Subject: Two-wheel robot car for the micro:bit

Hello,

We sell coding kits to schools under our own brand and have everything built by a contract assembler. For next year we need a small two-wheel robot car that a child drives by programming a BBC micro:bit V2. We expect to sell 20,000 a year. Our assembler works by hand with ordinary screwdrivers and buys common electronic parts, so please allow for that.

The child plugs in their own card. It is 51.6 x 42 mm and 1.6 mm thick, with 40 edge positions at 1.27 mm pitch. Its display, buttons and USB socket must stay usable in place. The car runs at 4.5 V from AAA cells (IEC R03, up to 10.5 x 44.5 mm). A set of cells put in backwards must do no damage. Cells, card and wheels must come off without tools.

It should fit within 100 x 100 mm and 70 mm high, and weigh no more than 150 g with cells. It drives on desks and classroom floors at 0.25 m/s or more, and turns on the spot. It must follow a printed black line and measure the distance to a wall up to 2 m away.

Teachers will add their own parts, up to 50 g, with M3 screws at spacings that suit 8 mm toy bricks, and will connect circuits with crocodile clips. With such a load the car must not fall on its back when started at full power.

Children are not gentle. Please allow for 50 N of leaning on top of the car over its axle, 40 N when the card is pushed home, a 10 N forward tug on its USB lead, and both wheels held still under power for ten seconds.

Regards,
Product manager, classroom kits

# The design

**What the limits leave room for**

The 150 g limit bites first. Three AAA cells give the 4.5 V and weigh 34.5 g, and the child's card takes almost 10 g more. That leaves about 105 g for everything else.

Two driven wheels and one free support turn on the spot without scrubbing. Four driven wheels would add two 10 g motors and two 6 g wheels, taking a 135 g car to 167 g, so they are out.

For the motors I compare the common plastic right-angle gearmotor, at about 30 g each, with the metal N20 at about 10 g. The larger pair would bring the car to about 175 g. I take the N20, 12 x 10 mm in section, and lay two back to back across the car. Their faces are 62 mm apart. With 10 mm tyres the car comes out 89 mm wide.

The circuit board can also be the chassis. A separate 2 mm plastic tray under its 5,450 mm² would add about 11 g, use up most of the mass margin and get in the way of crocodile clips at the edge. So a 1.6 mm FR4 board carries everything, with a round nose of 45 mm radius and a bay for each wheel. Six 3.5 mm holes near the nose's edges take the clips. Six M3 solder nuts sit in pairs 32 or 56 mm apart, whole multiples of 8 mm.

**Stacking cells, card and sonar**

The cells can't go underneath: the board clears the floor by 10.6 mm, and a 10.5 mm cell would leave nothing for a holder. Behind the motors they would upset the balance. The card (9.5 g at 25 mm), its socket (6 g at 24), the sonar (8 g at 45) and the board (16 g at 18) give about 1,030 g·mm ahead of the axle. Cells and holder, 42 g at 25 mm behind it, would cancel that and leave the car wavering on two wheels. So the holder sits directly above the motors, and the centre of mass stays about 8 mm ahead of the axle.

A flat card doesn't fit either. The motor clamps' bodies reach 7.7 mm ahead of the axle, and the round nose is 51.5 mm out at the card's corners. That leaves 44 mm for a 42 mm card, which also stands 4.7 mm off in its socket. I stand it upright in an edge socket, display forward and USB at the top. The sonar plugs in ahead of it, with its cans just inside the line of the nose.

**Speed, torque and the ride height**

With 30:1 gearing the motor turns at 317 rpm on 4.5 V. On a 34.4 mm tyre that is 317/60 x π x 34.4 = 571 mm/s. A 50:1 box would give 342 mm/s on fresh cells, but only about 250 mm/s on cells worn to 1.1 V each, and less under load, so it would miss the target.

A loaded car weighs 185 g. If soft flooring costs 5 % of its weight and it reaches full speed in 0.2 s, the push is 0.09 + 0.53 = 0.62 N, or 0.0053 N m per wheel. Spinning up the rotor through 30:1 takes about 0.0021 more. The motor's steady rating is 0.0054 N m and its stall torque 0.022 N m.

The tyre puts the axle 17.2 mm up. Taking off half a motor and the board leaves 10.6 mm, which is a 9.5 mm ball and 1.1 mm of cup above it. A ball rolls any way at once, where a swivelling wheel kicks round on reversing and needs more height.

**Holding a motor that children pull on**

Each motor lies flat on the board under an ABS clamp. The clamp's feet stand 0.15 mm short of the board until its two screws are drawn up, so the roof squeezes the motor. I don't rely on friction alone when a wheel is pulled off, so keys inside the clamp enter the 2.2 mm gap between two gearbox plates. One clamp, turned half round, serves the other side.

The clamp's walls and roof run on over the gearbox to its face plate. If they ended with the holder above, about 4 mm of turning gears would lie open, and a child's hair could be caught. Out there the roof stays below the black battery lead, which turns back beside the tyre.

Two pegs locate each clamp in the board. I run them 7 mm out below, so that the rear pair meets the floor when the car rears by about 14°.

The wheel is a moulded hub, pressed on the D-shaft by two small crush ribs. I estimate 45 N on and off. The tyre is stretched over it, and a painted spoke cap is cemented on afterwards and forms the tyre's outer flange.

Leaning with 50 N puts 25 N on each wheel. The shaft's flat begins 7.2 mm inboard of the tyre's middle, so the stress there is 25 x 7.2 / 2.0 mm³ = 90 MPa, which is easy for steel. The shaft's inner end is the weaker place: it is only 1 mm thick, and it steadies the overhung wheel in the gearbox's middle plate with up to 25 x 8.6 / 5.5 = 39 N.

**Cells that stay in and lift out**

The holder's long walls are low in the middle for a finger. Curved tabs keep the outer cells in. The middle cell has no tabs; its plus cap sits 0.5 mm deep in a nest in the contact rivet, and its spring holds it there with about 7 N.

**Processes**

At 20,000 cars a year, moulds and blanking dies suit the work. Clamps, hubs, caps and holder are ABS, and the caster cup is PA6, which flexes to let the ball snap in. Each is shaped to leave its mould, with draft of about 0.6 to 1° on most walls. Contacts are nickel-plated brass, blanked or headed. Motors, sensors, sockets, springs and screws are stock items.

**Wiring**

Two stalled motors draw 0.54 A and the logic 0.15 A, so 0.7 A in all through a 2 A battery plug. Behind it come a polarity guard and a slide switch, with a 1.1 A resettable fuse in the return. The battery leads leave under the holder, run inward behind the card socket and pass between the clamps to the plug at the tail. Each motor has its own small plug. Two infrared sensors look down from 3.6 mm above the floor, behind the caster.

**Building and servicing**

The soldered board comes first, then the caster, the motors in their clamps and the motor plugs, which the holder will cover. The holder with its contacts follows, then its plug, the wheels, the sonar and the card. The clamps are screwed from below and the holder from above, all with a cross-head driver. Cells, card and sonar come off by hand, and the wheels should too.

**Checking against the request**

- Size: met, 85 x 89 x 60.5 mm of 100 x 100 x 70.
- Mass: met by estimate, about 135 g of 150 with cells.
- Speed: met, 0.57 m/s unloaded on fresh cells, and about 0.43 m/s at the motor's steady rating, a quarter of stall. Worn cells at 1.1 V each give 0.42 m/s unloaded and a stall torque of 0.016 N m, so at the steady rating the car still does 0.42 x (1 - 0.0054 / 0.016) = 0.28 m/s, against the 0.25 asked. Reaching 0.57 m/s in 0.2 s would take 0.0074 N m, above that rating, so a start draws briefly on the stall torque. My 5 % for soft flooring is a guess, so a loaded start there is to be tested. Turning on the spot: met by the layout.
- Card: partly met. It fits, and its buttons and USB are clear. The sonar hides the display's two lowest rows from straight ahead; they show from about 23° above level. Is that enough for the buyer's classrooms?
- Cell size: met in width, as three 10.5 mm cells take 31.5 of the 31.8 mm between the walls. To fit a 44.5 mm cell the spring must close to 49.0 - 1.1 - 44.5 = 3.4 mm, which its supplier has to confirm.
- Backwards cells: guarded, to be tested.
- Tool-free changes: met for cells and card; the wheel's 45 N is to be tested.
- Hand assembly: partly met. The screws suit an ordinary driver, but the holder's six rivets need a hand press and a star die. Can the assembler set them, or must holders come riveted?
- Line and distance sensing: to be tested.
- Add-ons and clips: partly met. The spacings suit and the clips have their holes, but the sonar's cans cover the front pair of nuts and the holder's ends stand close to the other four, so screws go in from below. Does that suit the buyer's teachers?
- Full-power start: to be tested. Stall thrust is 2 x 0.022 / 0.0172 = 2.6 N, above the loaded car's weight of 1.8 N, so only the tyres' grip limits the push, and the nose can lift. For 50 g centred just above the holder I estimate a balance angle of 26°, against the pegs' 14°. On the rear nuts, 12 mm behind the axle, the same load at that height balances at only about 12°, so the car could stay reared on its pegs. Such a load must be mounted lower or further forward, and tested there too.
- Leaning, 50 N: missed. The shafts see 90 MPa at their flats, but their 1 mm inner ends see 39 x 3.15 / 0.098 mm³ = 1,250 MPa and would bend. The gearmotor needs 2 mm there, for 156 MPa, and then a test. The 4.9 mm gears beside it, 3.6 mm off, leave it 3.6 - 2.45 - 1 = 0.15 mm, so the motor's maker must confirm that it runs clear.
- Card pushed home, 40 N: met in the board, which bends between axle and caster with about 510 N·mm, or 15 MPa across its holes, where FR4 stands about 300. The shafts carry 42 % of their leaning load, which still puts about 530 MPa in their 1 mm ends and may bend them, so this too needs the 2 mm ends (66 MPa) and their test.
- USB tug, 10 N: to be tested. If the socket's two anchors took it all, each soldered leg would see 10 x 46.7 / 4.8 / 2 = 49 N; the 80 contact tails share it.
- Held wheels: 4.5 V x 0.27 A x 10 s = 12 J, which warms a 2.2 g copper rotor by about 14 K; class A winding insulation allows about 80 K above room temperature. Met for ten seconds, not for minutes. A lasting jam can overheat the motor, and 0.7 A never trips the 1.1 A fuse, so each motor needs its own stall cut-out. It has to pass the running current and open below the stall current, which is 0.27 A on fresh cells and 0.27 x 3.3 / 4.5 = 0.20 A on worn ones, so it must be chosen together with the final gearmotor.

Some weak spots remain. There are no encoders, so a straight run depends on how well the motors match. Dust, or the tip of a stray hair, can still reach the gears through the two 1.6 mm screw holes in each gearbox's face and the gap of up to 0.6 mm beside it; a thin cover over the face must close both. The sonar is held by its four pins alone, and needs a bracket if knocks loosen it. The middle cell relies on its nest, and a hard drop may free it; drop tests must show whether it needs a strap. The hub's boss stays under about 11 MPa by my estimate, so its grip may relax with time and has to be measured again on aged wheels.

The model that follows still has the 1 mm shaft ends and no stall cut-outs. All three items hold up its release, and so do the gear cover and the tests still open above.

1. Find the 30:1 gearmotor with 2 mm shaft ends and test it.
2. Choose the stall cut-outs to suit its currents.
3. Get the buyer's answers on display, add-ons and riveting.

design.py (build123d, millimetres) builds the pieces and their assembly, and ends with product, the parts list, where each made piece names the folder of its shop programs. Its other words: bodies: what moves as one, the first standing still; joins: how the copies of a body hold; joints: a tree, each at 0 in the pose drawn; couples: gears, screws, belts and cables; rolls: how it runs on the floor; cables: drawn only; order: each copy with the way it comes from, and how far; show: about six seconds of the product at work; along: threaded on before the wire is fixed; in_place: wound, tied or threaded where it sits; yearly: how many are made in a year; spec: the ratings, loads, sizes and flows of such a product; drives: what moves each axis; unit: two parts of one bought reducer or screw. Part 1 of 2:

FILE: design.py
"""Two-wheel coding car for the micro:bit. x runs along the axle to the car's left, y to its tail, z up."""
import math

from build123d import *


DRAFT = 1.0
RIB_DRAFT = 0.6
BOARD_T = 1.6
PIN_PITCH, PIN_W, PIN_HOLE, PIN_TAIL = 2.54, 0.64, 1.0, 3.0  # 0.1 inch headers
ROOT_R = 0.4
PLUG_GRIP = 0.04
M2_CLEAR, M2_AF, M2_NUT_H = 2.2, 4.0, 1.6  # ISO 4032 M2
LEAD_IN = 0.3
WAFER_D, WAFER_H, SCREW_L = 4.6, 0.9, 5.0  # wafer-head M2x5
LOW = (Align.CENTER, Align.CENTER, Align.MIN)
HIGH = (Align.CENTER, Align.CENTER, Align.MAX)

# Wheel: z runs outward from the tyre's inner face
TYRE_D, TYRE_W, TYRE_SHOULDER = 34.4, 10.0, 1.3
TRACK = 79.0
GROOVES, GROOVE_PITCH, GROOVE_W, GROOVE_DEPTH = 6, 1.05, 0.5, 0.3
NOTCHES, NOTCH_W, NOTCH_DEPTH, NOTCH_REACH = 48, 0.7, 0.35, 1.7
SIDE_RING_R, SIDE_RING_W, SIDE_RING_DEPTH = 15.4, 0.4, 0.15
SEAT_D, TYRE_STRETCH = 27.6, 0.4  # the tyre's bore is drawn as moulded, 3 % under its seat
RIM_D, FLANGE_T, BARREL_W, HUB_WALL = 28.6, 1.1, 8.0, 1.2
WEB_Z = 3.8
BOSS_D, BOSS_OUT = 6.2, 1.9
NOSE_D, NOSE_FLAT, NOSE_TOP, NOSE_PLAY = 5.2, 2.0, 7.7, 0.2
HUB_RIB_T, HUB_RIB_Z = 1.1, 1.2
BORE_PLAY, BORE_LEAD = 0.2, 0.8
CRUSH, CRUSH_RIBS, CRUSH_ARC = 0.1, 2, 120  # sharp ribs, drawn as moulded: about 45 N on and off, 11 MPa in the boss
SPOKES, SPOKE_W, SPOKE_ANGLE, SPOKE_EDGE = 5, 3.0, -10, 0.9
WINDOW_R, WINDOW_ROOT_R, WINDOW_DRAFT = 12.5, 3.6, 6
LIP_R, DISH_Z, DISH_R, CROWN_R = 13.2, 9.3, 4.5, 7.5
BUTTON_D, LUG_D, LUG_R, LUG_DEPTH = 3.2, 1.5, 3.2, 0.4
CAP_SOCKET_D, CAP_SOCKET_Z = 7.6, 5.4

# N20 gearmotor, 12 x 10 face, 3 mm D-shaft: z runs outward from its face
MOTOR_W, MOTOR_H, GEARBOX_L, CAN_L, END_CAP_L = 12.0, 10.0, 9.0, 15.0, 1.2
PLATE_T, MID_PLATE_Z = 0.8, -6.0
SHAFT_D, SHAFT_FLAT, SHAFT_L, SHAFT_ROUND, COLLAR_D, COLLAR_L = 3.0, 1.0, 9.3, 1.3, 3.9, 0.6
FACE_HOLES, FACE_THREAD = 9.0, 1.6
POST_D, POST_AT = 3.1, (-3.6, 3.0)
LAY_AT, LAY_D, GEAR_D, PINION_D, GEAR_T = (3.0, 2.0), 1.0, 4.9, 1.6, 0.8
ROTOR_D, ROTOR_L, SPINDLE_D, AIR_GAP, BUSH_PLAY = 7.2, 8.0, 1.0, 0.3, 0.06
END_BOSS_D, END_BOSS_L, TAG_SPAN, MOTOR_TAG = 5.0, 1.2, 7.0, (0.3, 1.5, 1.5)
MOTOR_X = 31.0
GEAR_RATIO = 30

AXLE_Z = TYRE_D / 2
DECK = AXLE_Z - MOTOR_H / 2
BELLY = DECK - BOARD_T
WHEEL_X = (TRACK - TYRE_W) / 2

# Chassis board
NOSE_R, NOSE_Y = 45.0, -14.6
BAY_X, BAY_Y, BAY_R, CORNER_R = 32.0, -18.0, 1.0, 2.5
TAIL_Y, TAIL_CORNER_Y = 25.4, 16.0
CLIP_R, CLIP_HOLE, CLIP_PAD = 40.0, 3.5, 5.0
CLIP_ANGLES = (13.5, 23.5, 33.5)
CLIP_HOLES = [(s * CLIP_R * math.cos(math.radians(a)), NOSE_Y - CLIP_R * math.sin(math.radians(a))) for s in (1, -1) for a in CLIP_ANGLES]
NUT_D, NUT_H, NUT_SPIGOT, NUT_SPIGOT_L, NUT_HOLE, NUT_THREAD = 5.6, 1.5, 4.1, 1.4, 4.2, 3.0
NUTS = [(s * x, y) for x, y in ((16, -44), (28, -12), (28, 12)) for s in (1, -1)]  # on a 4 mm grid, half the pitch of toy bricks
HEADER_AT, HEADER_PIN_L = (31.0, -24.0), 6.0

# TCRT5000 line sensors, whose lenses look down from 3.6 above the floor: z from the board's underside
EYE_AT, EYE_BODY, EYE_H, EYE_CORNER = (7.5, -34.0), (10.2, 5.8, 5.6), 7.0, 1.6
LENS_D, LENS_PITCH, EYE_WALL = 3.0, 4.4, 0.8
EYE_LEG, EYE_LEG_SPAN, EYE_PEG_D, EYE_PEG_HOLE, EYE_PEG_SPAN = 0.5, 5.5, 1.9, 2.5, 3.8
EYES = [(s * EYE_AT[0], EYE_AT[1]) for s in (1, -1)]

# Motor clamp: x as on the car's left side, z from the deck
CLAMP_X0, CLAMP_X1, CLAMP_H, CLAMP_WALL, CLAMP_PLAY = 8.0, 26.0, 14.4, 1.4, 0.15
CLAMP_GAP = 0.15  # under the feet until the screws are drawn, so that the roof squeezes the motor
CLAMP_HALF = MOTOR_W / 2 + 1.7
CLAMP_STEP = 0.3
HOOD_X = 30.8  # the walls and roof run on over the gears to the gearbox's face plate
EAR_X, EAR_Y, EAR_D, EAR_H, EAR_BOSS_H = 14.0, 11.2, 6.4, 2.4, 5.2
PEG_Y, PEG_D, PEG_RIB, PEG_HOLE, PEG_FOOT, PEG_OUT = 16.0, 4.0, 1.2, 4.1, 4.6, 7.0  # the rear pegs also meet the floor when the car rears by 14 degrees
KEY_IN, KEY_CORNER, KEY_PLAY, KEY_LEAD, KEY_LEAD_ANGLE = 0.2, 1.6, 0.15, 2.0, 12
MOUTH_H, MOUTH_FLARE = 1.2, 0.4
GRIP_RIB_X, GRIP_RIB_R, GRIP_RIB_DRAFT, GRIP_PRESS = (10.5, 19.0), 0.5, 3, 0.04
DOWEL_AT, DOWEL_D, DOWEL_H, DOWEL_HOLE = (21.0, 3.4), 2.0, 1.2, 2.2
HOLDER_SCREW_X, SCREW_BOSS_D, PILOT_D = 13.0, 4.6, 1.6
LEAD_NOTCH_Y, LEAD_NOTCH_W, LEAD_NOTCH_DEPTH = -4.4, 2.4, 1.9
CLAMP_SCREWS = [(s * EAR_X, t * EAR_Y) for s in (1, -1) for t in (1, -1)]
CLAMP_PEGS = [(s * EAR_X, t * PEG_Y) for s in (1, -1) for t in (1, -1)]

# Cell holder for three IEC R03 (AAA) cells: z from its underside
CELL_D, CELL_L, CELL_PITCH = 10.3, 44.3, 10.6
HOLDER_L, HOLDER_W, HOLDER_H = 53.0, 34.6, 13.3
FLOOR_T, END_T, SIDE_T = 1.4, 1.7, 1.35
END_CORNER_R, END_EDGE_R = 3.5, 1.0
SIDE_H, TAB_X0, TAB_X1, TAB_ANGLE, TAB_LIP_ANGLE = 8.9, 10.0, 21.5, 50, 40
RECESS_D, RECESS_DEPTH, END_SLOT = 8.0, 0.7, (1.0, 4.6)
END_SLOT_Z, END_NOTCH = 5.2, (3.0, 2.2)
DIVIDER_T, DIVIDER_H, DIVIDER_L = 1.0, 1.8, 16.0
HOLDER_SCREW_HOLE, HOLDER_SCREW_L = 2.4, 6.0
STRIP_T, STRIP_EYE, STRIP_W = 0.3, 7.2, 3.0
TAIL_W, TAIL_OFFSET, TAIL_L, TAIL_HOLE, TAG_SLOT = 2.2, 1.0, 9.2, 1.0, (1.1, 2.8)
SLEEVE_L, SLEEVE_WALL, SLEEVE_NECK = 3.4, 0.3, 0.8
RIVET_D, RIVET_BORE, RIVET_HOLE, RIVET_HEAD_D, RIVET_HEAD_H = 3.0, 2.2, 3.2, 6.3, 1.1
RIVET_FLOOR, RIVET_EDGE = 0.4, 0.2
NEST_D, NEST_MOUTH, NEST_DEPTH = 3.9, 4.7, 0.5  # takes the R03 plus cap, 3.8 across at most and 0.8 high at least
SPRING_HEAD_D, SPRING_HEAD_H = 5.0, 0.9
PETALS, PETAL_W, PETAL_R, SPRING_PETAL_R, PETAL_H = 6, 1.3, 3.1, 2.8, 0.6
SPRING_D, SPRING_WIRE, SPRING_COILS, SPRING_FREE, SPRING_RATE = 7.5, 0.6, 2.5, 9.0, 1.5  # 7 N on its cell
SPRING_EYE, SPRING_TIP, SPRING_TIP_OUT = 3.1, 3.6, 0.8  # the eye's bore; the tip lies within the R03 minus contact of 4.3
HOLDER_Z = DECK + CLAMP_H
CELL_Z = FLOOR_T + CELL_D / 2
END_X = HOLDER_L / 2 - END_T
GRIP = STRIP_T + END_T - RECESS_DEPTH
SPRING_L = 2 * (END_X - STRIP_T) - RIVET_HEAD_H + NEST_DEPTH - CELL_L
HOLDER_SCREWS = [(s * HOLDER_SCREW_X, s * CELL_PITCH / 2) for s in (1, -1)]

# Caster for a 3/8 inch ball: z from the board's underside
CASTER_Y, CASTER_SCREW_X, BALL_D = -51.4, 6.75, 9.5
CUP_D, CUP_BASE, CUP_DEPTH, CUP_GAP, BALL_PLAY = 12.0, 1.6, 8.4, 4.6, 0.15
LIP_DROP, LIP_WALL, JAW_FLARE = 2.1, 0.7, 1.5
CUP_EAR_D, CUP_EAR_H = 6.4, 3.0
SPIGOT_D, SPIGOT_H, SPIGOT_HOLE, NUT_CRUSH = 3.6, 1.2, 3.7, 0.15
BALL_Z = BALL_D / 2 - BELLY

# micro:bit V2 and its 2 x 40-way edge socket, 1.27 pitch: y from the card's lower edge, z forward from its face
CARD_W, CARD_H, CARD_R, CARD_Y, CARD_SEAT = 51.6, 42.0, 3.0, -24.2, 4.7
EDGE_PITCH, EDGE_WAYS, FINGER_W, FINGER_L, FOIL = 1.27, 40, 0.9, 5.5, 0.1
RING_WAYS, RING_Y, RING_HOLE, RING_D = (3.5, 11.5, 20.5, 29.5, 37.5), 7.8, 4.0, 4.9
LED_PITCH, LED_Y, LED_SIZE = 4.0, 20.7, (0.9, 1.7, 0.6)
KEY_X, KEY_Y, KEY_W, KEY_H, PLUNGER_D, PLUNGER_H = 20.5, 21.6, 6.2, 3.4, 3.5, 4.6
KEY_PLATE_T, KEY_STUD_D, KEY_STUD_PITCH, KEY_LEG = 0.3, 1.1, 4.3, (0.7, 1.3, 1.4)
TOUCH_Y, TOUCH_SIZE, TOUCH_BAND, TOUCH_DOT, TOUCH_DOT_X = 34.6, (9.0, 5.2), 1.0, 1.0, 1.9
USB_LEGS = [(-3.6, 40.6, 0.9), (3.6, 40.6, 0.9), (-2.5, 38.4, 0.7), (2.5, 38.4, 0.7)]
CARD_HOLES = [(-24.4, KEY_Y, 1.0), (24.4, KEY_Y, 1.0), (7.9, 32.3, 0.6), *USB_LEGS]
USB_SIZE, USB_OUT, USB_WALL = (7.5, 5.6, 2.6), 1.1, 0.3  # micro USB B
USB_FLARE, USB_LIPS = 0.7, (4.8, 1.0)
RESET_AT, CARD_JST_X, CARD_JST = (-8.8, 38.6), -18.0, (8.0, 6.0, 5.0)
CARD_CHIPS = [(0, 21, 10.0, 3.0), (13.8, 24.5, 7.0, 0.9), (-16, 23.5, 5.0, 0.9), (17, 12.8, 2.0, 1.0)]  # speaker, processor, USB chip, motion sensor
SOCKET_W, SOCKET_D, SOCKET_H, SOCKET_R = 56.5, 7.4, 11.5, 1.5
SOCKET_PEG_X, SOCKET_PEG_D, SOCKET_PEG_HOLE = 26.6, 1.5, 1.6
ANCHOR_SPAN, ANCHOR_W, ANCHOR_T, ANCHOR_H = 4.8, 0.7, 0.4, 3.6
CONTACT_W, CONTACT_T, CONTACT_TAIL, CONTACT_H = 0.5, 0.25, 1.3, 9.0

# Sonar module, held by its four pins alone: z from the board's front face to the rear
SONAR_W, SONAR_H, SONAR_R, SONAR_Y, SONAR_Z = 52.0, 21.2, 3.0, -41.9, DECK + 12.2
SONAR_HOLE, SONAR_HOLE_PITCH = 2.8, (45.2, 15.4)
CAN_X, CAN_D, CAN_H, CAN_MOUTH, CAN_WALL, CAN_FOOT = 13.7, 16.0, 12.0, 13.0, 0.5, 0.7
MESH_WIRES, MESH_PITCH, MESH_WIRE, MESH_T = 17, 0.75, 0.25, 0.2
CONE_D, CONE_Z = 7.5, 7.5
CAN_PIN_SPAN, CAN_PIN_D, CAN_PIN_HOLE = 10.0, 1.0, 1.2
SONAR_SOCKET_H, SONAR_PIN_IN, SONAR_TAIL_L = 5.0, 4.0, 3.6
SONAR_SOCKET_Y = SONAR_Y + BOARD_T + PIN_PITCH / 2
SONAR_PLUG_Y = DECK + SONAR_SOCKET_H - SONAR_Z

# Plugs: JST PH for the cells, JST ZH for the motors
PH_PITCH, PH_BODY, PH_PIN_OFFSET, PH_AT = 2.0, (5.9, 4.5, 6.0), 0.55, (9.5, 21.3)
ZH_PITCH, ZH_BODY, ZH_AT = 1.5, (4.5, 3.5, 4.5), (3.6, 11.5)
JST_WALL, JST_FLOOR, JST_PIN, JST_HOLE, PLUG_OUT, PLUG_KEY = 0.5, 1.6, 0.5, 0.75, 1.6, 1.0
LEAD_D, MOTOR_LEAD_D = 1.3, 0.8


def lean(height, angle=DRAFT):
    return height * math.tan(math.radians(angle))


def row(count, pitch):
    return [(k - (count - 1) / 2) * pitch for k in range(count)]


def way_x(way):
    return (way - (EDGE_WAYS + 1) / 2) * EDGE_PITCH


FOUR_PINS = row(4, PIN_PITCH)
FINGER_WAYS = [w for w in range(1, EDGE_WAYS + 1) if all(abs(w - ring) > 2 for ring in RING_WAYS)]
CASTER_SCREWS = [(s * CASTER_SCREW_X, CASTER_Y) for s in (1, -1)]
ANCHOR_LEGS = [(s * SOCKET_PEG_X, CARD_Y + y) for s in (1, -1) for y in row(2, ANCHOR_SPAN)]
EYE_LEGS = [(x, y) for x in row(2, EYE_LEG_SPAN) for y in row(2, PIN_PITCH)]


def crush_rib():
    """A rib of 60 degrees with its edge at the origin and its root toward +x."""
    with BuildSketch() as rib:
        RegularPolygon(0.4, 3, rotation=180, align=(Align.MIN, Align.CENTER))
    return rib.sketch


def chassis_outline():
    wing = math.sqrt(NOSE_R**2 - (BAY_Y - NOSE_Y) ** 2)
    with BuildSketch() as outline:
        with BuildLine():
            ThreePointArc((-wing, BAY_Y), (0, NOSE_Y - NOSE_R), (wing, BAY_Y))
            Polyline((wing, BAY_Y), (BAY_X, BAY_Y), (BAY_X, TAIL_CORNER_Y))
            ThreePointArc((BAY_X, TAIL_CORNER_Y), (0, TAIL_Y), (-BAY_X, TAIL_CORNER_Y))
            Polyline((-BAY_X, TAIL_CORNER_Y), (-BAY_X, BAY_Y), (-wing, BAY_Y))
        make_face()
        inside = [v for v in outline.vertices() if abs(v.X) < BAY_X + 1 and v.Y < 0]
        fillet([v for v in outline.vertices() if v not in inside], CORNER_R)
        fillet(outline.vertices().filter_by(lambda v: math.dist((abs(v.X), v.Y), (BAY_X, BAY_Y)) < 0.01), BAY_R)
    return outline.sketch


def make_chassis_board():
    holes = {
        CLIP_HOLE: CLIP_HOLES,
        NUT_HOLE: NUTS,
        M2_CLEAR: CLAMP_SCREWS,
        PEG_HOLE: CLAMP_PEGS,
        SPIGOT_HOLE: CASTER_SCREWS,
        EYE_PEG_HOLE: [(x, y + p) for x, y in EYES for p in row(2, EYE_PEG_SPAN)],
        SOCKET_PEG_HOLE: [(s * SOCKET_PEG_X, CARD_Y) for s in (1, -1)],
        PIN_HOLE: [(HEADER_AT[0], HEADER_AT[1] + p) for p in FOUR_PINS] + [(p, SONAR_SOCKET_Y) for p in FOUR_PINS]
        + ANCHOR_LEGS + [(x + u, y + v) for x, y in EYES for u, v in EYE_LEGS],
        JST_HOLE: [(PH_AT[0] + p, PH_AT[1]) for p in row(2, PH_PITCH)] + [(s * ZH_AT[0] + p, ZH_AT[1]) for s in (1, -1) for p in row(2, ZH_PITCH)],
    }
    with BuildPart() as board:
        with BuildSketch():
            add(chassis_outline())
            for d, places in holes.items():
                with Locations(*places):
                    Circle(d / 2, mode=Mode.SUBTRACT)
        extrude(amount=BOARD_T)
    return board.part


def sonar_outline():
    with BuildSketch() as outline:
        RectangleRounded(SONAR_W, SONAR_H, SONAR_R)
    return outline.sketch


def make_sonar_board():
    with BuildPart() as board:
        with BuildSketch():
            add(sonar_outline())
            with GridLocations(*SONAR_HOLE_PITCH, 2, 2):
                Circle(SONAR_HOLE / 2, mode=Mode.SUBTRACT)
            with GridLocations(2 * CAN_X, CAN_PIN_SPAN, 2, 2):
                Circle(CAN_PIN_HOLE / 2, mode=Mode.SUBTRACT)
        extrude(amount=BOARD_T)
    return board.part


def make_tyre():
    outer, seat, rebate = TYRE_D / 2, SEAT_D / 2 - TYRE_STRETCH, RIM_D / 2 + 0.05
    with BuildPart() as tyre:
        with BuildSketch(Plane.XZ) as section:
            Polygon((rebate, 0), (outer, 0), (outer, TYRE_W), (rebate, TYRE_W), (rebate, BARREL_W), (seat, BARREL_W), (seat, FLANGE_T), (rebate, FLANGE_T), align=None)
            fillet(section.vertices().group_by(Axis.X)[-1], TYRE_SHOULDER)
            with Locations(*[(outer, TYRE_W / 2 + z) for z in row(GROOVES, GROOVE_PITCH)]):
                Polygon((0, GROOVE_W / 2), (-GROOVE_DEPTH, GROOVE_W / 4), (-GROOVE_DEPTH, -GROOVE_W / 4), (0, -GROOVE_W / 2), align=None, mode=Mode.SUBTRACT)
            # A fine ring in each sidewall
            with Locations((SIDE_RING_R, 0), (SIDE_RING_R, TYRE_W)):
                Rectangle(SIDE_RING_W, 2 * SIDE_RING_DEPTH, mode=Mode.SUBTRACT)
        revolve(axis=Axis.Z)
        # A row of notches on each shoulder
        for face, way in ((0, 1), (TYRE_W, -1)):
            with BuildSketch(Plane.XY.offset(face)):
                with PolarLocations(outer, NOTCHES):
                    Rectangle(2 * NOTCH_DEPTH, NOTCH_W)
            extrude(amount=way * NOTCH_REACH, mode=Mode.SUBTRACT)
    return tyre.part


def d_section(d, flat):
    """A circle with one flat, that far from its centre."""
    with BuildSketch() as section:
        Circle(d / 2)
        with Locations((0, flat)):
            Rectangle(d, d, align=(Align.CENTER, Align.MIN), mode=Mode.SUBTRACT)
    return section.sketch


def make_wheel_hub():
    seat, inside, web_top = SEAT_D / 2, SEAT_D / 2 - HUB_WALL, WEB_Z + HUB_WALL
    with BuildPart() as hub:
        with BuildSketch(Plane.XZ) as section:
            Polygon((0, -BOSS_OUT), (BOSS_D / 2 - lean(WEB_Z + BOSS_OUT), -BOSS_OUT), (BOSS_D / 2, WEB_Z), (inside - lean(WEB_Z), WEB_Z), (inside, 0),
                    (RIM_D / 2, 0), (RIM_D / 2 - lean(FLANGE_T), FLANGE_T), (seat + lean(BARREL_W - FLANGE_T), FLANGE_T), (seat, BARREL_W),
                    (inside, BARREL_W), (inside - lean(BARREL_W - web_top), web_top), (0, web_top), align=None)
            fillet(section.vertices().filter_by(lambda v: v.X > 0 and WEB_Z - 0.1 < v.Y < web_top + 0.1), ROOT_R)
        revolve(axis=Axis.Z)
        # Ribs from the boss to the barrel
        with BuildSketch(Plane.XY.offset(WEB_Z)):
            with PolarLocations((BOSS_D / 2 + inside) / 2, SPOKES, SPOKE_ANGLE):
                Rectangle(inside - BOSS_D / 2 + HUB_WALL / 2, HUB_RIB_T)
        extrude(amount=HUB_RIB_Z - WEB_Z, taper=DRAFT)
        # The nose that carries and clocks the spoke cap
        with BuildSketch(Plane.XY.offset(web_top)):
            add(d_section(NOSE_D, NOSE_FLAT))
        extrude(amount=NOSE_TOP - web_top)
        chamfer([e for e in hub.edges() if abs(e.center().Z - NOSE_TOP) < 0.01], 0.3)
        # Blind D-bore for the N20 shaft, whose end stops on its floor; two crush ribs centre it against the flat
        with BuildSketch(Plane.XY.offset(-BOSS_OUT)):
            add(d_section(SHAFT_D + BORE_PLAY, SHAFT_FLAT))
            with PolarLocations(SHAFT_D / 2 - CRUSH, CRUSH_RIBS, 270 - CRUSH_ARC / 2, CRUSH_ARC, endpoint=True):
                add(crush_rib(), mode=Mode.SUBTRACT)
        extrude(amount=MOTOR_X + SHAFT_L - WHEEL_X + BOSS_OUT, mode=Mode.SUBTRACT)
        with Locations((0, 0, -BOSS_OUT)):
            Cone(SHAFT_D / 2 + 0.3, SHAFT_D / 2 + 0.3 - BORE_LEAD - 0.1, BORE_LEAD, align=LOW, mode=Mode.SUBTRACT)
    return hub.part


def spoke_windows(grown=0.0):
    """The five openings between the spokes, each with a round root."""
    half = math.radians(180 / SPOKES)
    root, side = WINDOW_ROOT_R + grown, SPOKE_W / 2 - grown
    centre = (root + side) / math.sin(half)
    tangent = (centre - root * math.sin(half), root * math.cos(half))
    reach = WINDOW_R + grown
    along = math.sqrt(reach**2 - side**2)
    tip = (along * math.cos(half) + side * math.sin(half), along * math.sin(half) - side * math.cos(half))
    with BuildSketch() as window:
        with BuildLine():
            ThreePointArc(tangent, (centre - root, 0), (tangent[0], -tangent[1]))
            Line((tangent[0], -tangent[1]), (tip[0], -tip[1]))
            ThreePointArc((tip[0], -tip[1]), (reach, 0), tip)
            Line(tip, tangent)
        make_face()
        fillet(window.vertices().group_by(Axis.X)[-1], 0.6)
    with BuildSketch() as windows:
        with PolarLocations(0, SPOKES, SPOKE_ANGLE + 180 / SPOKES):
            add(window.sketch)
    return windows.sketch


def make_spoke_cap():
    rim, step = RIM_D / 2, DISH_Z + 0.15
    with BuildPart() as cap:
        with BuildSketch(Plane.XZ) as section:
            with BuildLine():
                Polyline((DISH_R, DISH_Z), (BUTTON_D / 2, DISH_Z), (BUTTON_D / 2 - 0.3, TYRE_W - 0.1), (0, TYRE_W - 0.1), (0, CAP_SOCKET_Z),
                         (CAP_SOCKET_D / 2 - lean(BARREL_W - CAP_SOCKET_Z), CAP_SOCKET_Z), (CAP_SOCKET_D / 2, BARREL_W), (rim, BARREL_W),
                         (rim - lean(TYRE_W - BARREL_W), TYRE_W), (LIP_R, TYRE_W), (LIP_R - 0.1, step))
                ThreePointArc((LIP_R - 0.1, step), (CROWN_R, TYRE_W), (DISH_R, DISH_Z + 0.5))
                Line((DISH_R, DISH_Z + 0.5), (DISH_R, DISH_Z))
            make_face()
            fillet(section.vertices().filter_by(lambda v: v.X > LIP_R - 0.05 and v.Y > step), 0.3)
            fillet(section.vertices().filter_by(lambda v: abs(v.Y - BARREL_W) < 0.01 and v.X < WINDOW_R), ROOT_R)
        revolve(axis=Axis.Z)
        # A groove along each spoke runs into the dished middle
        with BuildSketch(Plane.XY.offset(DISH_Z)):
            Circle(WINDOW_R - SPOKE_EDGE / 2)
            add(spoke_windows(SPOKE_EDGE), mode=Mode.SUBTRACT)
            Circle(LUG_R, mode=Mode.SUBTRACT)
        extrude(amount=TYRE_W - DISH_Z + 1, mode=Mode.SUBTRACT)
        with BuildSketch(Plane.XY.offset(BARREL_W)):
            add(spoke_windows())
        extrude(amount=TYRE_W - BARREL_W + 0.5, taper=-WINDOW_DRAFT, mode=Mode.SUBTRACT)
        with Locations((0, 0, DISH_Z)), PolarLocations(LUG_R, SPOKES, SPOKE_ANGLE):
            Cylinder(LUG_D / 2, LUG_DEPTH, align=HIGH, mode=Mode.SUBTRACT)
        # The socket that is cemented on the hub's nose
        with BuildSketch(Plane.XY.offset(CAP_SOCKET_Z)):
            add(d_section(NOSE_D + NOSE_PLAY, NOSE_FLAT + NOSE_PLAY / 2))
        extrude(amount=BARREL_W - CAP_SOCKET_Z, mode=Mode.SUBTRACT)
        chamfer(cap.faces().sort_by(Axis.Z)[0].inner_wires()[0].edges(), 0.3)
    return cap.part


def clamp_tunnel():
    """The section of the motor's room in its clamp, with a flared mouth, on Plane.YZ."""
    top = MOTOR_W / 2 + CLAMP_PLAY
    foot = top + lean(MOTOR_H, RIB_DRAFT)
    with BuildSketch() as tunnel:
        Polygon((0, 0), (foot + MOUTH_FLARE, 0), (foot, MOUTH_H), (top, MOTOR_H), (0, MOTOR_H), align=None)
        fillet(tunnel.vertices().group_by(Axis.Y)[-1].sort_by(Axis.X)[-1], ROOT_R)
        mirror(about=Plane.YZ)
    return tunnel.sketch


def gear_room():
    """The section that the clamp's keys leave free for the N20's gears and posts, on Plane.YZ."""
    side, knee = MOTOR_W / 2 - KEY_IN, MOTOR_H - KEY_CORNER
    foot = side + lean(knee - MOUTH_H, RIB_DRAFT)
    with BuildSketch() as room:
        Polygon((0, 0), (foot + MOUTH_FLARE, 0), (foot, MOUTH_H), (side, knee), (side - KEY_CORNER, MOTOR_H), (0, MOTOR_H), align=None)
        mirror(about=Plane.YZ)
    return room.sketch


def clamp_peg():
    """A cross-shaped peg with a round tip, from the clamp's foot down through the board."""
    length, tip = CLAMP_GAP + BOARD_T + PEG_OUT, PEG_D / 2 - 0.5
    with BuildPart() as peg:
        with BuildSketch(Plane.XZ) as section:
            Polygon((0, 0), (0, -length), (PEG_D / 2 - lean(length, RIB_DRAFT), -length), (PEG_D / 2, 0), align=None)
            fillet(section.vertices().group_by(Axis.Y)[0].sort_by(Axis.X)[-1], tip)
        revolve(axis=Axis.Z)
        with BuildSketch():
            Rectangle(2 * PEG_D, PEG_RIB)
            Rectangle(PEG_RIB, 2 * PEG_D)
        extrude(amount=-length - 1, taper=RIB_DRAFT, mode=Mode.INTERSECT)
    return peg.part


def make_motor_clamp():
    length, middle, roof = CLAMP_X1 - CLAMP_X0, (CLAMP_X0 + CLAMP_X1) / 2, MOTOR_H + CLAMP_WALL
    key_x0, key_x1 = MOTOR_X - GEARBOX_L + PLATE_T + KEY_PLAY, MOTOR_X + MID_PLATE_Z - KEY_PLAY
    feet, ears = Plane.XY.offset(CLAMP_GAP), [(EAR_X, y) for y in row(2, 2 * EAR_Y)]
    with BuildPart() as clamp:
        with BuildSketch(feet):
            with Locations(((CLAMP_X0 + HOOD_X) / 2, 0)):
                RectangleRounded(HOOD_X - CLAMP_X0, 2 * CLAMP_HALF, 0.6)
        extrude(amount=CLAMP_H - CLAMP_GAP, taper=RIB_DRAFT)
        with BuildSketch(feet):
            with Locations((EAR_X, 0)):
                SlotCenterToCenter(2 * EAR_Y, EAR_D, rotation=90)
        extrude(amount=EAR_H - CLAMP_GAP, taper=DRAFT)
        fillet(clamp.edges().filter_by(Axis.X).filter_by_position(Axis.Z, EAR_H - 0.01, EAR_H + 0.01), ROOT_R)
        # Each ear carries a screw boss and a peg that locates the clamp in the board
        with BuildSketch(feet):
            with Locations((EAR_X, 0)):
                SlotCenterToCenter(2 * PEG_Y, PEG_FOOT, rotation=90)
        extrude(amount=EAR_H - CLAMP_GAP, taper=DRAFT)
        with BuildSketch(Plane.XY.offset(EAR_H)):
            with Locations(*ears):
                Circle(SCREW_BOSS_D / 2)
        extrude(amount=EAR_BOSS_H - EAR_H, taper=DRAFT)
        with Locations(*[(EAR_X, y, CLAMP_GAP) for y in row(2, 2 * PEG_Y)]):
            add(clamp_peg())
        with Locations(*[Pos(x, y, CLAMP_GAP) * Rot(180, 0, 0) for x, y in ears]):
            CounterSinkHole(PILOT_D / 2, PILOT_D / 2 + LEAD_IN, EAR_BOSS_H, 90)
        with BuildSketch(Plane.YZ):
            add(clamp_tunnel())
        extrude(amount=MOTOR_X, mode=Mode.SUBTRACT)
        # Keys with pointed ends go between two gearbox plates and hold the motor along its axis, by the plates' corners and clear of the gears
        with BuildPart():
            with BuildSketch(Plane.XY.offset(MOTOR_H)):
                with Locations(((key_x0 + key_x1) / 2, 0)):
                    Rectangle(key_x1 - key_x0, MOTOR_W + 2 * CLAMP_WALL)
            keys = extrude(amount=CLAMP_GAP + KEY_LEAD - MOTOR_H, taper=RIB_DRAFT)
            extrude(keys.faces().group_by(Axis.Z)[0], amount=KEY_LEAD, taper=KEY_LEAD_ANGLE)
            with BuildSketch(Plane.YZ):
                add(gear_room())
            extrude(amount=MOTOR_X, mode=Mode.SUBTRACT)
        # Four tapered ribs grip the can and line it up
        with Locations(*[(x, y, MOUTH_H) for x in GRIP_RIB_X for y in row(2, MOTOR_W + 2 * (GRIP_RIB_R - GRIP_PRESS))]):
            Cone(GRIP_RIB_R - lean(MOTOR_H / 2 - MOUTH_H, GRIP_RIB_DRAFT), GRIP_RIB_R + lean(MOTOR_H / 2 + ROOT_R, GRIP_RIB_DRAFT), MOTOR_H + ROOT_R - MOUTH_H, align=LOW)
        # The tray under the holder, open toward the middle of the car, is the black lead's way
        with BuildSketch(Plane.XY.offset(roof)):
            with Locations((middle - CLAMP_WALL - CLAMP_STEP, 0)):
                RectangleRounded(length, MOTOR_W, 0.8)
            with Locations(HOLDER_SCREWS[0]):
                Circle(SCREW_BOSS_D / 2, mode=Mode.SUBTRACT)
        extrude(amount=CLAMP_H - roof, taper=-DRAFT, mode=Mode.SUBTRACT)
        # The tray ends under the holder; the roof runs on over the gears, below the black lead
        with BuildSketch(Plane.XY.offset(roof)):
            with Locations((CLAMP_X1 - CLAMP_STEP - lean(roof, RIB_DRAFT), 0)):
                Rectangle(length, 3 * CLAMP_HALF, align=(Align.MIN, Align.CENTER))
        extrude(amount=CLAMP_H - roof, taper=-RIB_DRAFT, mode=Mode.SUBTRACT)
        with Locations((CLAMP_X1, LEAD_NOTCH_Y, CLAMP_H)):
            Box(4 * CLAMP_WALL, LEAD_NOTCH_W, LEAD_NOTCH_DEPTH, align=HIGH, mode=Mode.SUBTRACT)
        with Locations((*HOLDER_SCREWS[0], CLAMP_H)):
            CounterSinkHole(PILOT_D / 2, PILOT_D / 2 + LEAD_IN, CLAMP_H - MOTOR_H + ROOT_R, 90)
        # The dowel that locates the holder
        with Locations((*DOWEL_AT, roof)):
            height = CLAMP_H + DOWEL_H - roof
            Cone(DOWEL_D / 2 + lean(height - DOWEL_H, RIB_DRAFT), DOWEL_D / 2 - lean(DOWEL_H, RIB_DRAFT), height, align=LOW)
        chamfer(clamp.edges().group_by(Axis.Z)[-1], LEAD_IN)
    return clamp.part


def holder_room():
    """What lies between the holder's drafted end walls, on Plane.XZ."""
    low, high = -3 * HOLDER_H, 3 * HOLDER_H
    x = lambda z: END_X + lean(z - CELL_Z + STRIP_EYE / 2, RIB_DRAFT)
    with BuildSketch() as room:
        Polygon((-x(low), low), (x(low), low), (x(high), high), (-x(high), high), align=None)
    return room.sketch


def tab_arc(radius, share=1.0):
    """A point on a tab. Its inside ends lower than its back, which leaves a mouth of 9.8 beside the middle cell."""
    angle = math.radians((TAB_ANGLE if radius == TAB_OUTER_R else TAB_LIP_ANGLE) * share)
    return CELL_PITCH + radius * math.cos(angle), CELL_Z + radius * math.sin(angle)


TAB_OUTER_R = HOLDER_W / 2 - lean(CELL_Z, RIB_DRAFT) - CELL_PITCH
TAB_INNER_R = TAB_OUTER_R - SIDE_T + 0.05


def tab_window():
    """The room under both curved tabs of one end, down through the floor, on Plane.YZ."""
    lip, foot = tab_arc(TAB_INNER_R), CELL_PITCH + TAB_INNER_R + lean(CELL_Z, RIB_DRAFT)
    with BuildSketch() as window:
        with BuildLine():
            ThreePointArc(tab_arc(TAB_INNER_R, 0), tab_arc(TAB_INNER_R, 0.5), lip)
            Polyline(lip, (lip[0] - lean(lip[1], 3), 0), (foot, 0), tab_arc(TAB_INNER_R, 0))
        make_face()
        mirror(about=Plane.YZ)
    return window.sketch


def make_cell_holder():
    half, end, tab_l = HOLDER_W / 2, HOLDER_L / 2, TAB_X1 - TAB_X0
    bays = [(y, CELL_Z) for y in row(3, CELL_PITCH)]
    with BuildPart() as holder:
        # End walls
        with BuildSketch(Plane.YZ.offset(-end)) as face:
            Rectangle(HOLDER_W, HOLDER_H, align=(Align.CENTER, Align.MIN))
            fillet(face.vertices().group_by(Axis.Y)[-1], END_CORNER_R)
        extrude(amount=HOLDER_L)
        fillet([e for side in holder.faces().filter_by(Axis.X) for e in side.edges() if e.center().Z > 0.1], END_EDGE_R)
        with BuildSketch(Plane.XZ):
            add(holder_room())
        room = extrude(amount=HOLDER_W, both=True, mode=Mode.SUBTRACT)
        # Floor and long walls, with four tabs that curve in over the outer cells
        with BuildPart():
            with BuildSketch(Plane.YZ) as trough:
                inner = half - SIDE_T - lean(SIDE_H, RIB_DRAFT)
                Polygon((0, 0), (half, 0), (half - lean(SIDE_H, RIB_DRAFT), SIDE_H), (inner + lean(SIDE_H - FLOOR_T, RIB_DRAFT), SIDE_H), (inner, FLOOR_T), (0, FLOOR_T), align=None)
                fillet(trough.vertices().group_by(Axis.Y)[1].sort_by(Axis.X)[-1], ROOT_R)
                mirror(about=Plane.YZ)
            extrude(amount=end, both=True)
            add(room, mode=Mode.INTERSECT)
        for x in (TAB_X0, -TAB_X1):
            with Locations((x, 0, CELL_Z)):
                Box(tab_l, 2 * HOLDER_W, HOLDER_H, align=(Align.MIN, Align.CENTER, Align.MIN), mode=Mode.SUBTRACT)
            with BuildSketch(Plane.YZ.offset(x)):
                with BuildLine():
                    ThreePointArc(tab_arc(TAB_OUTER_R, 0), tab_arc(TAB_OUTER_R, 0.5), tab_arc(TAB_OUTER_R))
                    Line(tab_arc(TAB_OUTER_R), tab_arc(TAB_INNER_R))
                    ThreePointArc(tab_arc(TAB_INNER_R), tab_arc(TAB_INNER_R, 0.5), tab_arc(TAB_INNER_R, 0))
                    Line(tab_arc(TAB_INNER_R, 0), tab_arc(TAB_OUTER_R, 0))
                make_face()
                mirror(about=Plane.YZ)
            extrude(amount=tab_l)
            with BuildSketch(Plane.YZ.offset(x)):
                add(tab_window())
            extrude(amount=tab_l, mode=Mode.SUBTRACT)
        with Locations(*[(0, y, FLOOR_T) for y in row(2, CELL_PITCH)]):
            Box(DIVIDER_L, DIVIDER_T, DIVIDER_H, align=LOW)
        # Rivet recesses, slots and the lead's notch in each end
        for s in (1, -1):
            outside = Plane((s * end, 0, 0), x_dir=(0, s, 0), z_dir=(s, 0, 0))
            with BuildSketch(outside):
                with Locations(*bays):
                    Circle(RECESS_D / 2)
                with Locations(*[(y, END_SLOT_Z) for y in row(2, CELL_PITCH)]):
                    Rectangle(*END_SLOT)
                with Locations((LEAD_NOTCH_Y, 0)):
                    Rectangle(*END_NOTCH, align=(Align.CENTER, Align.MIN))
            extrude(amount=-RECESS_DEPTH, mode=Mode.SUBTRACT)
            with BuildSketch(outside):
                with Locations(*bays):
                    Circle(RIVET_HOLE / 2)
            extrude(amount=-2 * END_T, mode=Mode.SUBTRACT)
            # The solder tag's slot in the floor
            with BuildPart(mode=Mode.SUBTRACT):
                with Locations((s * (END_X - TAG_SLOT[0] / 2), s * (TAIL_OFFSET - CELL_PITCH), 0)):
                    Box(*TAG_SLOT, FLOOR_T, align=LOW)
                add(room, mode=Mode.INTERSECT)
        with Locations(*[(x, y, FLOOR_T) for x, y in HOLDER_SCREWS]):
            Hole(HOLDER_SCREW_HOLE / 2, FLOOR_T)
        # Holes for the clamps' dowels
        with Locations(*[(s * DOWEL_AT[0], s * DOWEL_AT[1], FLOOR_T) for s in (1, -1)]):
            Hole(DOWEL_HOLE / 2, FLOOR_T)
    return holder.part


def make_link_strip():
    # Joins one cell's minus to the next one's plus
    with BuildPart() as strip:
        with BuildSketch() as flat:
            Rectangle(CELL_PITCH, STRIP_W)
            with GridLocations(CELL_PITCH, 0, 2, 1):
                Circle(STRIP_EYE / 2)
            fillet(flat.vertices().filter_by(lambda v: abs(abs(v.Y) - STRIP_W / 2) < 0.01), 0.5)
            with GridLocations(CELL_PITCH, 0, 2, 1):
                Circle(RIVET_HOLE / 2, mode=Mode.SUBTRACT)
        extrude(amount=STRIP_T)
    return strip.part


def make_solder_tag():
    # The end contact, whose tail passes the holder's floor and takes a lead
    with BuildPart() as tag:
        with BuildSketch() as flat:
            Circle(STRIP_EYE / 2)
            with Locations((-TAIL_OFFSET, (TAIL_W / 2 - TAIL_L) / 2)):
                SlotCenterToCenter(TAIL_L - TAIL_W / 2, TAIL_W, rotation=90)
            fillet(flat.vertices().filter_by(lambda v: -STRIP_EYE / 2 - 0.01 < v.Y < -1), 0.5)
            Circle(RIVET_HOLE / 2, mode=Mode.SUBTRACT)
            with Locations((-TAIL_OFFSET, TAIL_W / 2 - TAIL_L)):
                Circle(TAIL_HOLE / 2, mode=Mode.SUBTRACT)
        extrude(amount=STRIP_T)
    return tag.part


# Half sections of the rivets' heads, from the axis round to the shank
CONTACT_HEAD = [(0, NEST_DEPTH - RIVET_HEAD_H), (NEST_D / 2, NEST_DEPTH - RIVET_HEAD_H), (NEST_MOUTH / 2, -RIVET_HEAD_H), (RIVET_HEAD_D / 2 - RIVET_EDGE, -RIVET_HEAD_H),
                (RIVET_HEAD_D / 2, RIVET_EDGE - RIVET_HEAD_H), (RIVET_HEAD_D / 2, 0), (RIVET_D / 2, 0)]
SPRING_HEAD = [(0, -SPRING_HEAD_H), (SPRING_HEAD_D / 2 - RIVET_EDGE, -SPRING_HEAD_H), (SPRING_HEAD_D / 2, RIVET_EDGE - SPRING_HEAD_H), (SPRING_HEAD_D / 2, 0), (RIVET_D / 2, 0)]


def star_rivet(head, grip, petal_r):
    """Semi-tubular, with its end split into a star."""
    shank, bore = RIVET_D / 2, RIVET_BORE / 2
    with BuildPart() as rivet:
        with BuildSketch(Plane.XZ):
            with BuildLine():
                Polyline((bore, grip + 0.15), (bore, RIVET_FLOOR), (0, RIVET_FLOOR), *head, (shank, grip), (petal_r, grip), (petal_r, grip + 0.15))
                ThreePointArc((petal_r, grip + 0.15), ((bore + petal_r) / 2, grip + PETAL_H), (bore, grip + 0.15))
            make_face()
        revolve(axis=Axis.Z)
        with BuildSketch(Plane.XY.offset(grip)):
            Circle(petal_r + 1)
            with PolarLocations(petal_r / 2, PETALS, 90):
                Rectangle(petal_r, PETAL_W, mode=Mode.SUBTRACT)
        extrude(amount=2 * PETAL_H, mode=Mode.SUBTRACT)
    return rivet.part


def make_contact_rivet():
    """The plus contact: the cell's cap nests in its head, and can't leave without squeezing the spring."""
    return star_rivet(CONTACT_HEAD, GRIP, PETAL_R)


def make_spring_rivet():
    """Its head clinches a spring's eye on the strip."""
    return star_rivet(SPRING_HEAD, GRIP + SPRING_WIRE, SPRING_PETAL_R)


def cup_room():
    """The ball's room in the cup from the top face down to the lips, on Plane.XZ."""
    r = BALL_D / 2 + BALL_PLAY
    at = lambda drop: (math.sqrt(r**2 - drop**2), BALL_Z - drop)
    with BuildSketch() as room:
        with BuildLine():
            Polyline(at(LIP_DROP), (0, BALL_Z - LIP_DROP), (0, 0), (r + lean(-BALL_Z), 0), at(0))
            ThreePointArc(at(0), at(LIP_DROP / 2), at(LIP_DROP))
        make_face()
    return room.sketch


def cup_gap():
    """The gap between the two jaws, on Plane.YZ."""
    top, knee = CUP_GAP / 2, BALL_Z - 0.5
    middle = top + lean(-knee - CUP_BASE, 3)
    with BuildSketch() as gap:
        Polygon((0, -BELLY), (middle + JAW_FLARE, -BELLY), (middle + JAW_FLARE, -CUP_DEPTH), (middle, knee), (top, -CUP_BASE), (top, 0), (0, 0), align=None)
        mirror(about=Plane.YZ)
    return gap.sketch


def make_caster_cup():
    r, lip = CUP_D / 2, math.sqrt((BALL_D / 2 + BALL_PLAY) ** 2 - LIP_DROP**2)
    with BuildPart() as cup:
        with BuildSketch(Plane.XZ) as section:
            Polygon((0, 0), (0, BALL_Z - LIP_DROP), (lip, BALL_Z - LIP_DROP), (lip + 0.3, -CUP_DEPTH), (lip + 0.3 + LIP_WALL, -CUP_DEPTH), (r - lean(-BALL_Z + 1), BALL_Z - 1), (r, 0), align=None)
            fillet(section.vertices().filter_by(lambda v: abs(v.Y - BALL_Z + 1) < 0.01), 4)
        revolve(axis=Axis.Z)
        with BuildSketch(Plane.YZ):
            add(cup_gap())
        gap = extrude(amount=CUP_D, both=True, mode=Mode.SUBTRACT)
        # The bridge on which the ball runs, and an ear with a captive nut at each end
        Box(2 * CASTER_SCREW_X, CUP_GAP, CUP_BASE, align=HIGH)
        with BuildSketch():
            with GridLocations(2 * CASTER_SCREW_X, 0, 2, 1):
                Circle(CUP_EAR_D / 2)
        extrude(amount=-CUP_EAR_H, taper=DRAFT)
        # Crush ribs on the pockets' flats grip the nuts, and a spigot on each ear locates the cup in the board
        with BuildSketch(Plane.XY.offset(-CUP_BASE)):
            with GridLocations(2 * CASTER_SCREW_X, 0, 2, 1):
                RegularPolygon(M2_AF / 2, 6, major_radius=False, rotation=30)
                with PolarLocations(M2_AF / 2 - NUT_CRUSH, 6):
                    add(crush_rib(), mode=Mode.SUBTRACT)
        extrude(amount=CUP_BASE - CUP_EAR_H, mode=Mode.SUBTRACT)
        with Locations((0, 0, -CUP_EAR_H)), GridLocations(2 * CASTER_SCREW_X, 0, 2, 1):
            Cone(M2_AF / 2 + LEAD_IN - 0.1, M2_AF / 2 - LEAD_IN + 0.1, LEAD_IN + 0.1, align=LOW, mode=Mode.SUBTRACT)
        with GridLocations(2 * CASTER_SCREW_X, 0, 2, 1):
            Cylinder(SPIGOT_D / 2, SPIGOT_H, align=LOW)
        chamfer(cup.edges().group_by(Axis.Z)[-1], LEAD_IN)
        # Each jaw is hollowed through a window in the base
        with BuildPart(mode=Mode.SUBTRACT):
            with BuildSketch(Plane.XZ):
                add(cup_room())
            revolve(axis=Axis.Z)
            add(gap, mode=Mode.SUBTRACT)
        with Locations((0, 0, BALL_Z - BALL_PLAY)):
            Sphere(BALL_D / 2 + BALL_PLAY, rotation=(90, 0, 0), mode=Mode.SUBTRACT)
        with GridLocations(2 * CASTER_SCREW_X, 0, 2, 1):
            Hole(M2_CLEAR / 2)
    return cup.part


# Bought parts


def make_caster_ball():
    with BuildPart() as ball:
        Sphere(BALL_D / 2)
    return ball.part


def cross_screw(d, length, head_d, head_h):
    point = d / 8
    with BuildPart() as screw:
        Cylinder(head_d / 2, head_h, align=LOW)
        fillet(screw.edges().sort_by(Axis.Z)[-1], head_h * 0.45)
        Cylinder(d / 2, length - point, align=HIGH)
        with Locations((0, 0, -length)):
            Cone(d / 2 - point, d / 2, point, align=LOW)
        with BuildSketch(Plane.XY.offset(head_h)):
            Rectangle(d * 1.1, d / 4)
            Rectangle(d / 4, d * 1.1)
        extrude(amount=-head_h * 0.7, mode=Mode.SUBTRACT)
    return screw.part


def make_screw():
    return cross_screw(2, SCREW_L, WAFER_D, WAFER_H)


def make_holder_screw():
    return cross_screw(2, HOLDER_SCREW_L, 3.5, 1.4)  # blunt thread-forming screw for plastics, 2x6


def make_nut():
    with BuildPart() as nut:
        with BuildSketch():
            RegularPolygon(M2_AF / 2, 6, major_radius=False)
            Circle(1, mode=Mode.SUBTRACT)
        extrude(amount=M2_NUT_H)
    return nut.part


def make_solder_nut():
    with BuildPart() as nut:
        Cylinder(NUT_D / 2, NUT_H, align=LOW)
        chamfer(nut.edges().sort_by(Axis.Z)[-1], 0.15)
        Cylinder(NUT_SPIGOT / 2, NUT_SPIGOT_L, align=HIGH)
        with Locations((0, 0, NUT_H)):
            CounterSinkHole(NUT_THREAD / 2, NUT_THREAD / 2 + 0.2, counter_sink_angle=90)
    return nut.part


def make_cell():
    nub = 1.2
    with BuildPart() as cell:
        Cylinder(CELL_D / 2, CELL_L - nub, align=LOW)
        fillet(cell.edges().filter_by(GeomType.CIRCLE), 0.4)
        Cylinder(1.85, CELL_L, align=LOW)
    return cell.part


def make_cell_spring():
    """A battery spring as its cell squeezes it: a flat eye for the rivet, the coils, and a small tip that stands proud of them."""
    eye, coil, tip = (SPRING_EYE + SPRING_WIRE) / 2, (SPRING_D - SPRING_WIRE) / 2, (SPRING_TIP - SPRING_WIRE) / 2
    low, high = SPRING_WIRE / 2, SPRING_L - SPRING_WIRE / 2
    runs = [(0.75, eye, low), (0.5, coil, low), (SPRING_COILS, coil, high - SPRING_TIP_OUT), (0.5, tip, high), (0.75, tip, high)]  # turns, and the radius and height reached
    points, r, z = [(eye, 0, low)], eye, low
    for turns, next_r, next_z in runs:
        steps = round(turns * 16)
        for k in range(1, steps + 1):
            angle, ease = len(points) * math.pi / 8, (1 - math.cos(math.pi * k / steps)) / 2
            radius, rise = r + (next_r - r) * ease, ease if next_r != r else k / steps
            points.append((radius * math.cos(angle), radius * math.sin(angle), z + (next_z - z) * rise))
        r, z = next_r, next_z
    with BuildPart() as spring:
        with BuildLine():
            wire = Spline(*points)
        with BuildSketch(Plane(wire @ 0, z_dir=wire % 0)):
            Circle(SPRING_WIRE / 2)
        sweep(path=wire, is_frenet=True)
    return spring.part


def make_tag_sleeve():
    """Heat-shrink over a solder tag and its lead's end, from the holder's underside down."""
    with BuildPart() as sleeve:
        with BuildSketch():
            SlotOverall(TAIL_W + 2 * SLEEVE_WALL, LEAD_D + 2 * SLEEVE_WALL)
            Rectangle(TAIL_W - PLUG_GRIP, STRIP_T - PLUG_GRIP, mode=Mode.SUBTRACT)
        extrude(amount=-SLEEVE_L)
        with Locations((0, 0, -SLEEVE_NECK)):
            Cylinder(LEAD_D / 2, SLEEVE_L, align=HIGH, mode=Mode.SUBTRACT)
    return sleeve.part


def make_line_sensor():
    """Emitter and phototransistor, each behind a lens, with a wall between them; the pegs' barbs are left off"""
    length, width, height = EYE_BODY
    with BuildPart() as sensor:
        with BuildSketch() as body:
            Rectangle(length, width)
            chamfer(body.vertices().group_by(Axis.X)[-1], EYE_CORNER)
        extrude(amount=-height)
        with GridLocations(LENS_PITCH, 0, 2, 1):
            Cylinder(LENS_D / 2, EYE_H, align=HIGH)
        fillet(sensor.edges().group_by(Axis.Z)[0], LENS_D / 2 - 0.3)
        Box(EYE_WALL, width, EYE_H, align=HIGH)
        with Locations(*EYE_LEGS):
            Box(EYE_LEG, EYE_LEG, PIN_TAIL, align=LOW)
        with GridLocations(0, EYE_PEG_SPAN, 1, 2):
            Cylinder(EYE_PEG_D / 2, BOARD_T + LEAD_IN, align=LOW)
    return sensor.part


def can_section():
    with BuildSketch() as section:
        Circle(MOTOR_W / 2)
        Rectangle(MOTOR_W + 1, MOTOR_H, mode=Mode.INTERSECT)
    return section.sketch


LAY_SHAFTS = [LAY_AT, (-LAY_AT[0], -LAY_AT[1])]
CAN_END = -GEARBOX_L - CAN_L

def make_motor_can():
    """The steel can with its two magnets and front bush."""
    with BuildPart() as can:
        with BuildSketch(Plane.XY.offset(-GEARBOX_L)):
            add(can_section())
            Circle((SPINDLE_D + BUSH_PLAY) / 2, mode=Mode.SUBTRACT)
        extrude(amount=END_CAP_L - CAN_L)
        with Locations((0, 0, -GEARBOX_L - END_CAP_L)):
            Cylinder(ROTOR_D / 2 + AIR_GAP, CAN_L, align=HIGH, mode=Mode.SUBTRACT)
    return can.part


def make_motor_end_cap():
    with BuildPart() as cap:
        with BuildSketch(Plane.XY.offset(CAN_END)):
            add(can_section())
        extrude(amount=END_CAP_L)
        with Locations((0, 0, CAN_END)):
            Cylinder(END_BOSS_D / 2, END_BOSS_L, align=HIGH)
            with GridLocations(TAG_SPAN, 0, 2, 1):
                Box(*MOTOR_TAG, align=HIGH)
        with Locations((0, 0, CAN_END + END_CAP_L)):
            Hole((SPINDLE_D + BUSH_PLAY) / 2)
    return cap.part


def make_motor_rotor():
    """Spindle, three-pole armature, commutator and pinion."""
    armature_z = -GEARBOX_L - 2 * END_CAP_L
    with BuildPart() as rotor:
        with BuildSketch(Plane.XY.offset(armature_z)):
            Circle(ROTOR_D / 2)
            with PolarLocations(ROTOR_D / 2, 3):
                Rectangle(ROTOR_D / 2, 1, mode=Mode.SUBTRACT)
        extrude(amount=-ROTOR_L)
        with Locations((0, 0, armature_z - ROTOR_L)):
            Cylinder(SPINDLE_D, 3, align=HIGH)
        with Locations((0, 0, MID_PLATE_Z - 0.3)):
            Cylinder(PINION_D / 2, 2 * GEAR_T, align=HIGH)
            Cylinder(SPINDLE_D / 2, MID_PLATE_Z - CAN_END + END_CAP_L / 2, align=HIGH)
    return rotor.part


def make_gearbox_frame():
    """Three brass plates on two posts, with the output bush."""
    with BuildPart() as frame:
        for z, bore in ((-GEARBOX_L, PINION_D + 1), (MID_PLATE_Z, SPINDLE_D + BUSH_PLAY), (-PLATE_T, SHAFT_D + BUSH_PLAY)):
            with BuildSketch(Plane.XY.offset(z)):
                RectangleRounded(MOTOR_W, MOTOR_H, 0.6)
                Circle(bore / 2, mode=Mode.SUBTRACT)
                with Locations(*LAY_SHAFTS):
                    Circle(LAY_D / 2, mode=Mode.SUBTRACT)
            extrude(amount=PLATE_T)
        with Locations(POST_AT, (-POST_AT[0], -POST_AT[1])):
            Cylinder(POST_D / 2, GEARBOX_L, align=HIGH)
        with BuildSketch():
            Circle(COLLAR_D / 2)
            Circle((SHAFT_D + BUSH_PLAY) / 2, mode=Mode.SUBTRACT)
        extrude(amount=COLLAR_L)
        with GridLocations(FACE_HOLES, 0, 2, 1):
            Hole(FACE_THREAD / 2, PLATE_T)
    return frame.part


def make_lay_gear():
    with BuildPart() as gear:
        Cylinder(LAY_D / 2, GEARBOX_L, align=HIGH)
        with Locations((0, 0, MID_PLATE_Z - GEAR_T), (0, 0, MID_PLATE_Z + 3 * GEAR_T)):
            Cylinder(GEAR_D / 2, GEAR_T, align=HIGH)
        with Locations((0, 0, -PLATE_T - 0.2)):
            Cylinder(PINION_D / 2, 4 * GEAR_T, align=HIGH)
    return gear.part


def make_output_shaft():
    with BuildPart() as shaft:
        with BuildSketch(Plane.XY.offset(SHAFT_ROUND)):
            add(d_section(SHAFT_D, SHAFT_FLAT))
        extrude(amount=SHAFT_L - SHAFT_ROUND)
        chamfer(shaft.edges().group_by(Axis.Z)[-1], 0.2)
        with Locations((0, 0, SHAFT_ROUND)):
            Cylinder(SHAFT_D / 2, SHAFT_ROUND + 2 * PLATE_T, align=HIGH)
            Cylinder(SPINDLE_D / 2, SHAFT_ROUND - MID_PLATE_Z, align=HIGH)
        with Locations((0, 0, -PLATE_T - 0.05)):
            Cylinder(GEAR_D / 2, 2 * GEAR_T, align=HIGH)
    return shaft.part


def ring_face():
    with BuildSketch() as pad:
        with Locations((0, RING_Y)):
            Circle(RING_D / 2)
            Rectangle(RING_D, RING_Y - 1, align=(Align.CENTER, Align.MAX))
    return pad.sketch


def make_card():
    with BuildPart() as card:
        with BuildSketch() as outline:
            Rectangle(CARD_W, CARD_H, align=(Align.CENTER, Align.MIN))
            fillet(outline.vertices().group_by(Axis.Y)[-1], CARD_R)
            fillet(outline.vertices().group_by(Axis.Y)[0], 1)
            with Locations(*[(way_x(w), RING_Y) for w in RING_WAYS]):
                Circle(RING_HOLE / 2 + FOIL, mode=Mode.SUBTRACT)
            for x, y, d in CARD_HOLES:
                with Locations((x, y)):
                    Circle(d / 2, mode=Mode.SUBTRACT)
        extrude(amount=-BOARD_T)
        with BuildSketch():
            with Locations(*[(way_x(w), 0) for w in RING_WAYS]):
                add(ring_face())
            with Locations(*[(way_x(w), 1) for w in FINGER_WAYS]):
                Rectangle(FINGER_W, FINGER_L, align=(Align.CENTER, Align.MIN))
        extrude(amount=-FOIL, mode=Mode.SUBTRACT)
        for x, y, side, height in CARD_CHIPS:
            with Locations((x, y, -BOARD_T)):
                Box(side, side, height, rotation=(0, 0, 45), align=HIGH)
        with Locations(*CARD_KEYS):
            Box(KEY_W, KEY_W, KEY_H, align=LOW)
            Cylinder(PLUNGER_D / 2, PLUNGER_H, align=LOW)
            with GridLocations(KEY_STUD_PITCH, KEY_STUD_PITCH, 2, 2):
                Cylinder(KEY_STUD_D / 2, KEY_H + 2 * KEY_PLATE_T, align=LOW)
        fillet(card.edges().group_by(Axis.Z)[-1], 0.3)
    return card.part


CARD_KEYS = [Pos(-KEY_X, KEY_Y), Pos(KEY_X, KEY_Y), Pos(*RESET_AT, -BOARD_T) * Rot(0, 180, 90)]


def make_key_plate():
    with BuildPart() as plate:
        with BuildSketch(Plane.XY.offset(KEY_H)):
            RectangleRounded(KEY_W, KEY_W, 0.4)
            Circle(PLUNGER_D / 2 + 0.1, mode=Mode.SUBTRACT)
            with GridLocations(KEY_STUD_PITCH, KEY_STUD_PITCH, 2, 2):
                Circle(KEY_STUD_D / 2, mode=Mode.SUBTRACT)
        extrude(amount=KEY_PLATE_T)
    return plate.part


def make_key_leg():
    with BuildPart() as leg:
        Box(*KEY_LEG, align=(Align.CENTER, Align.MIN, Align.MIN))
        with Locations((0, KEY_PLATE_T, KEY_PLATE_T)):
            Box(*KEY_LEG, align=(Align.CENTER, Align.MIN, Align.MIN), mode=Mode.SUBTRACT)
    return leg.part


def make_card_led():
    with BuildPart() as led:
        Box(LED_SIZE[0], LED_SIZE[1] + 0.6, LED_SIZE[2] / 3, align=LOW)
        with BuildSketch():
            Rectangle(*LED_SIZE[:2])
        extrude(amount=LED_SIZE[2], taper=8)
    return led.part


def make_card_ring():
    with BuildPart() as ring:
        extrude(ring_face(), amount=-FOIL)
        with Locations((0, RING_Y)):
            Cylinder(RING_HOLE / 2 + FOIL, BOARD_T, align=HIGH)
            Hole(RING_HOLE / 2)
    return ring.part


def make_card_finger():
    with BuildPart() as finger:
        with Locations((0, 1)):
            Box(FINGER_W, FINGER_L, FOIL, align=(Align.CENTER, Align.MIN, Align.MAX))
    return finger.part


def make_touch_pad():
    with BuildPart() as pad:
        with BuildSketch():
            SlotOverall(*TOUCH_SIZE)
            SlotOverall(*[v - 2 * TOUCH_BAND for v in TOUCH_SIZE], mode=Mode.SUBTRACT)
        extrude(amount=FOIL)
    return pad.part


def make_touch_dot():
    with BuildPart() as dot:
        Cylinder(TOUCH_DOT / 2, FOIL, align=LOW)
    return dot.part
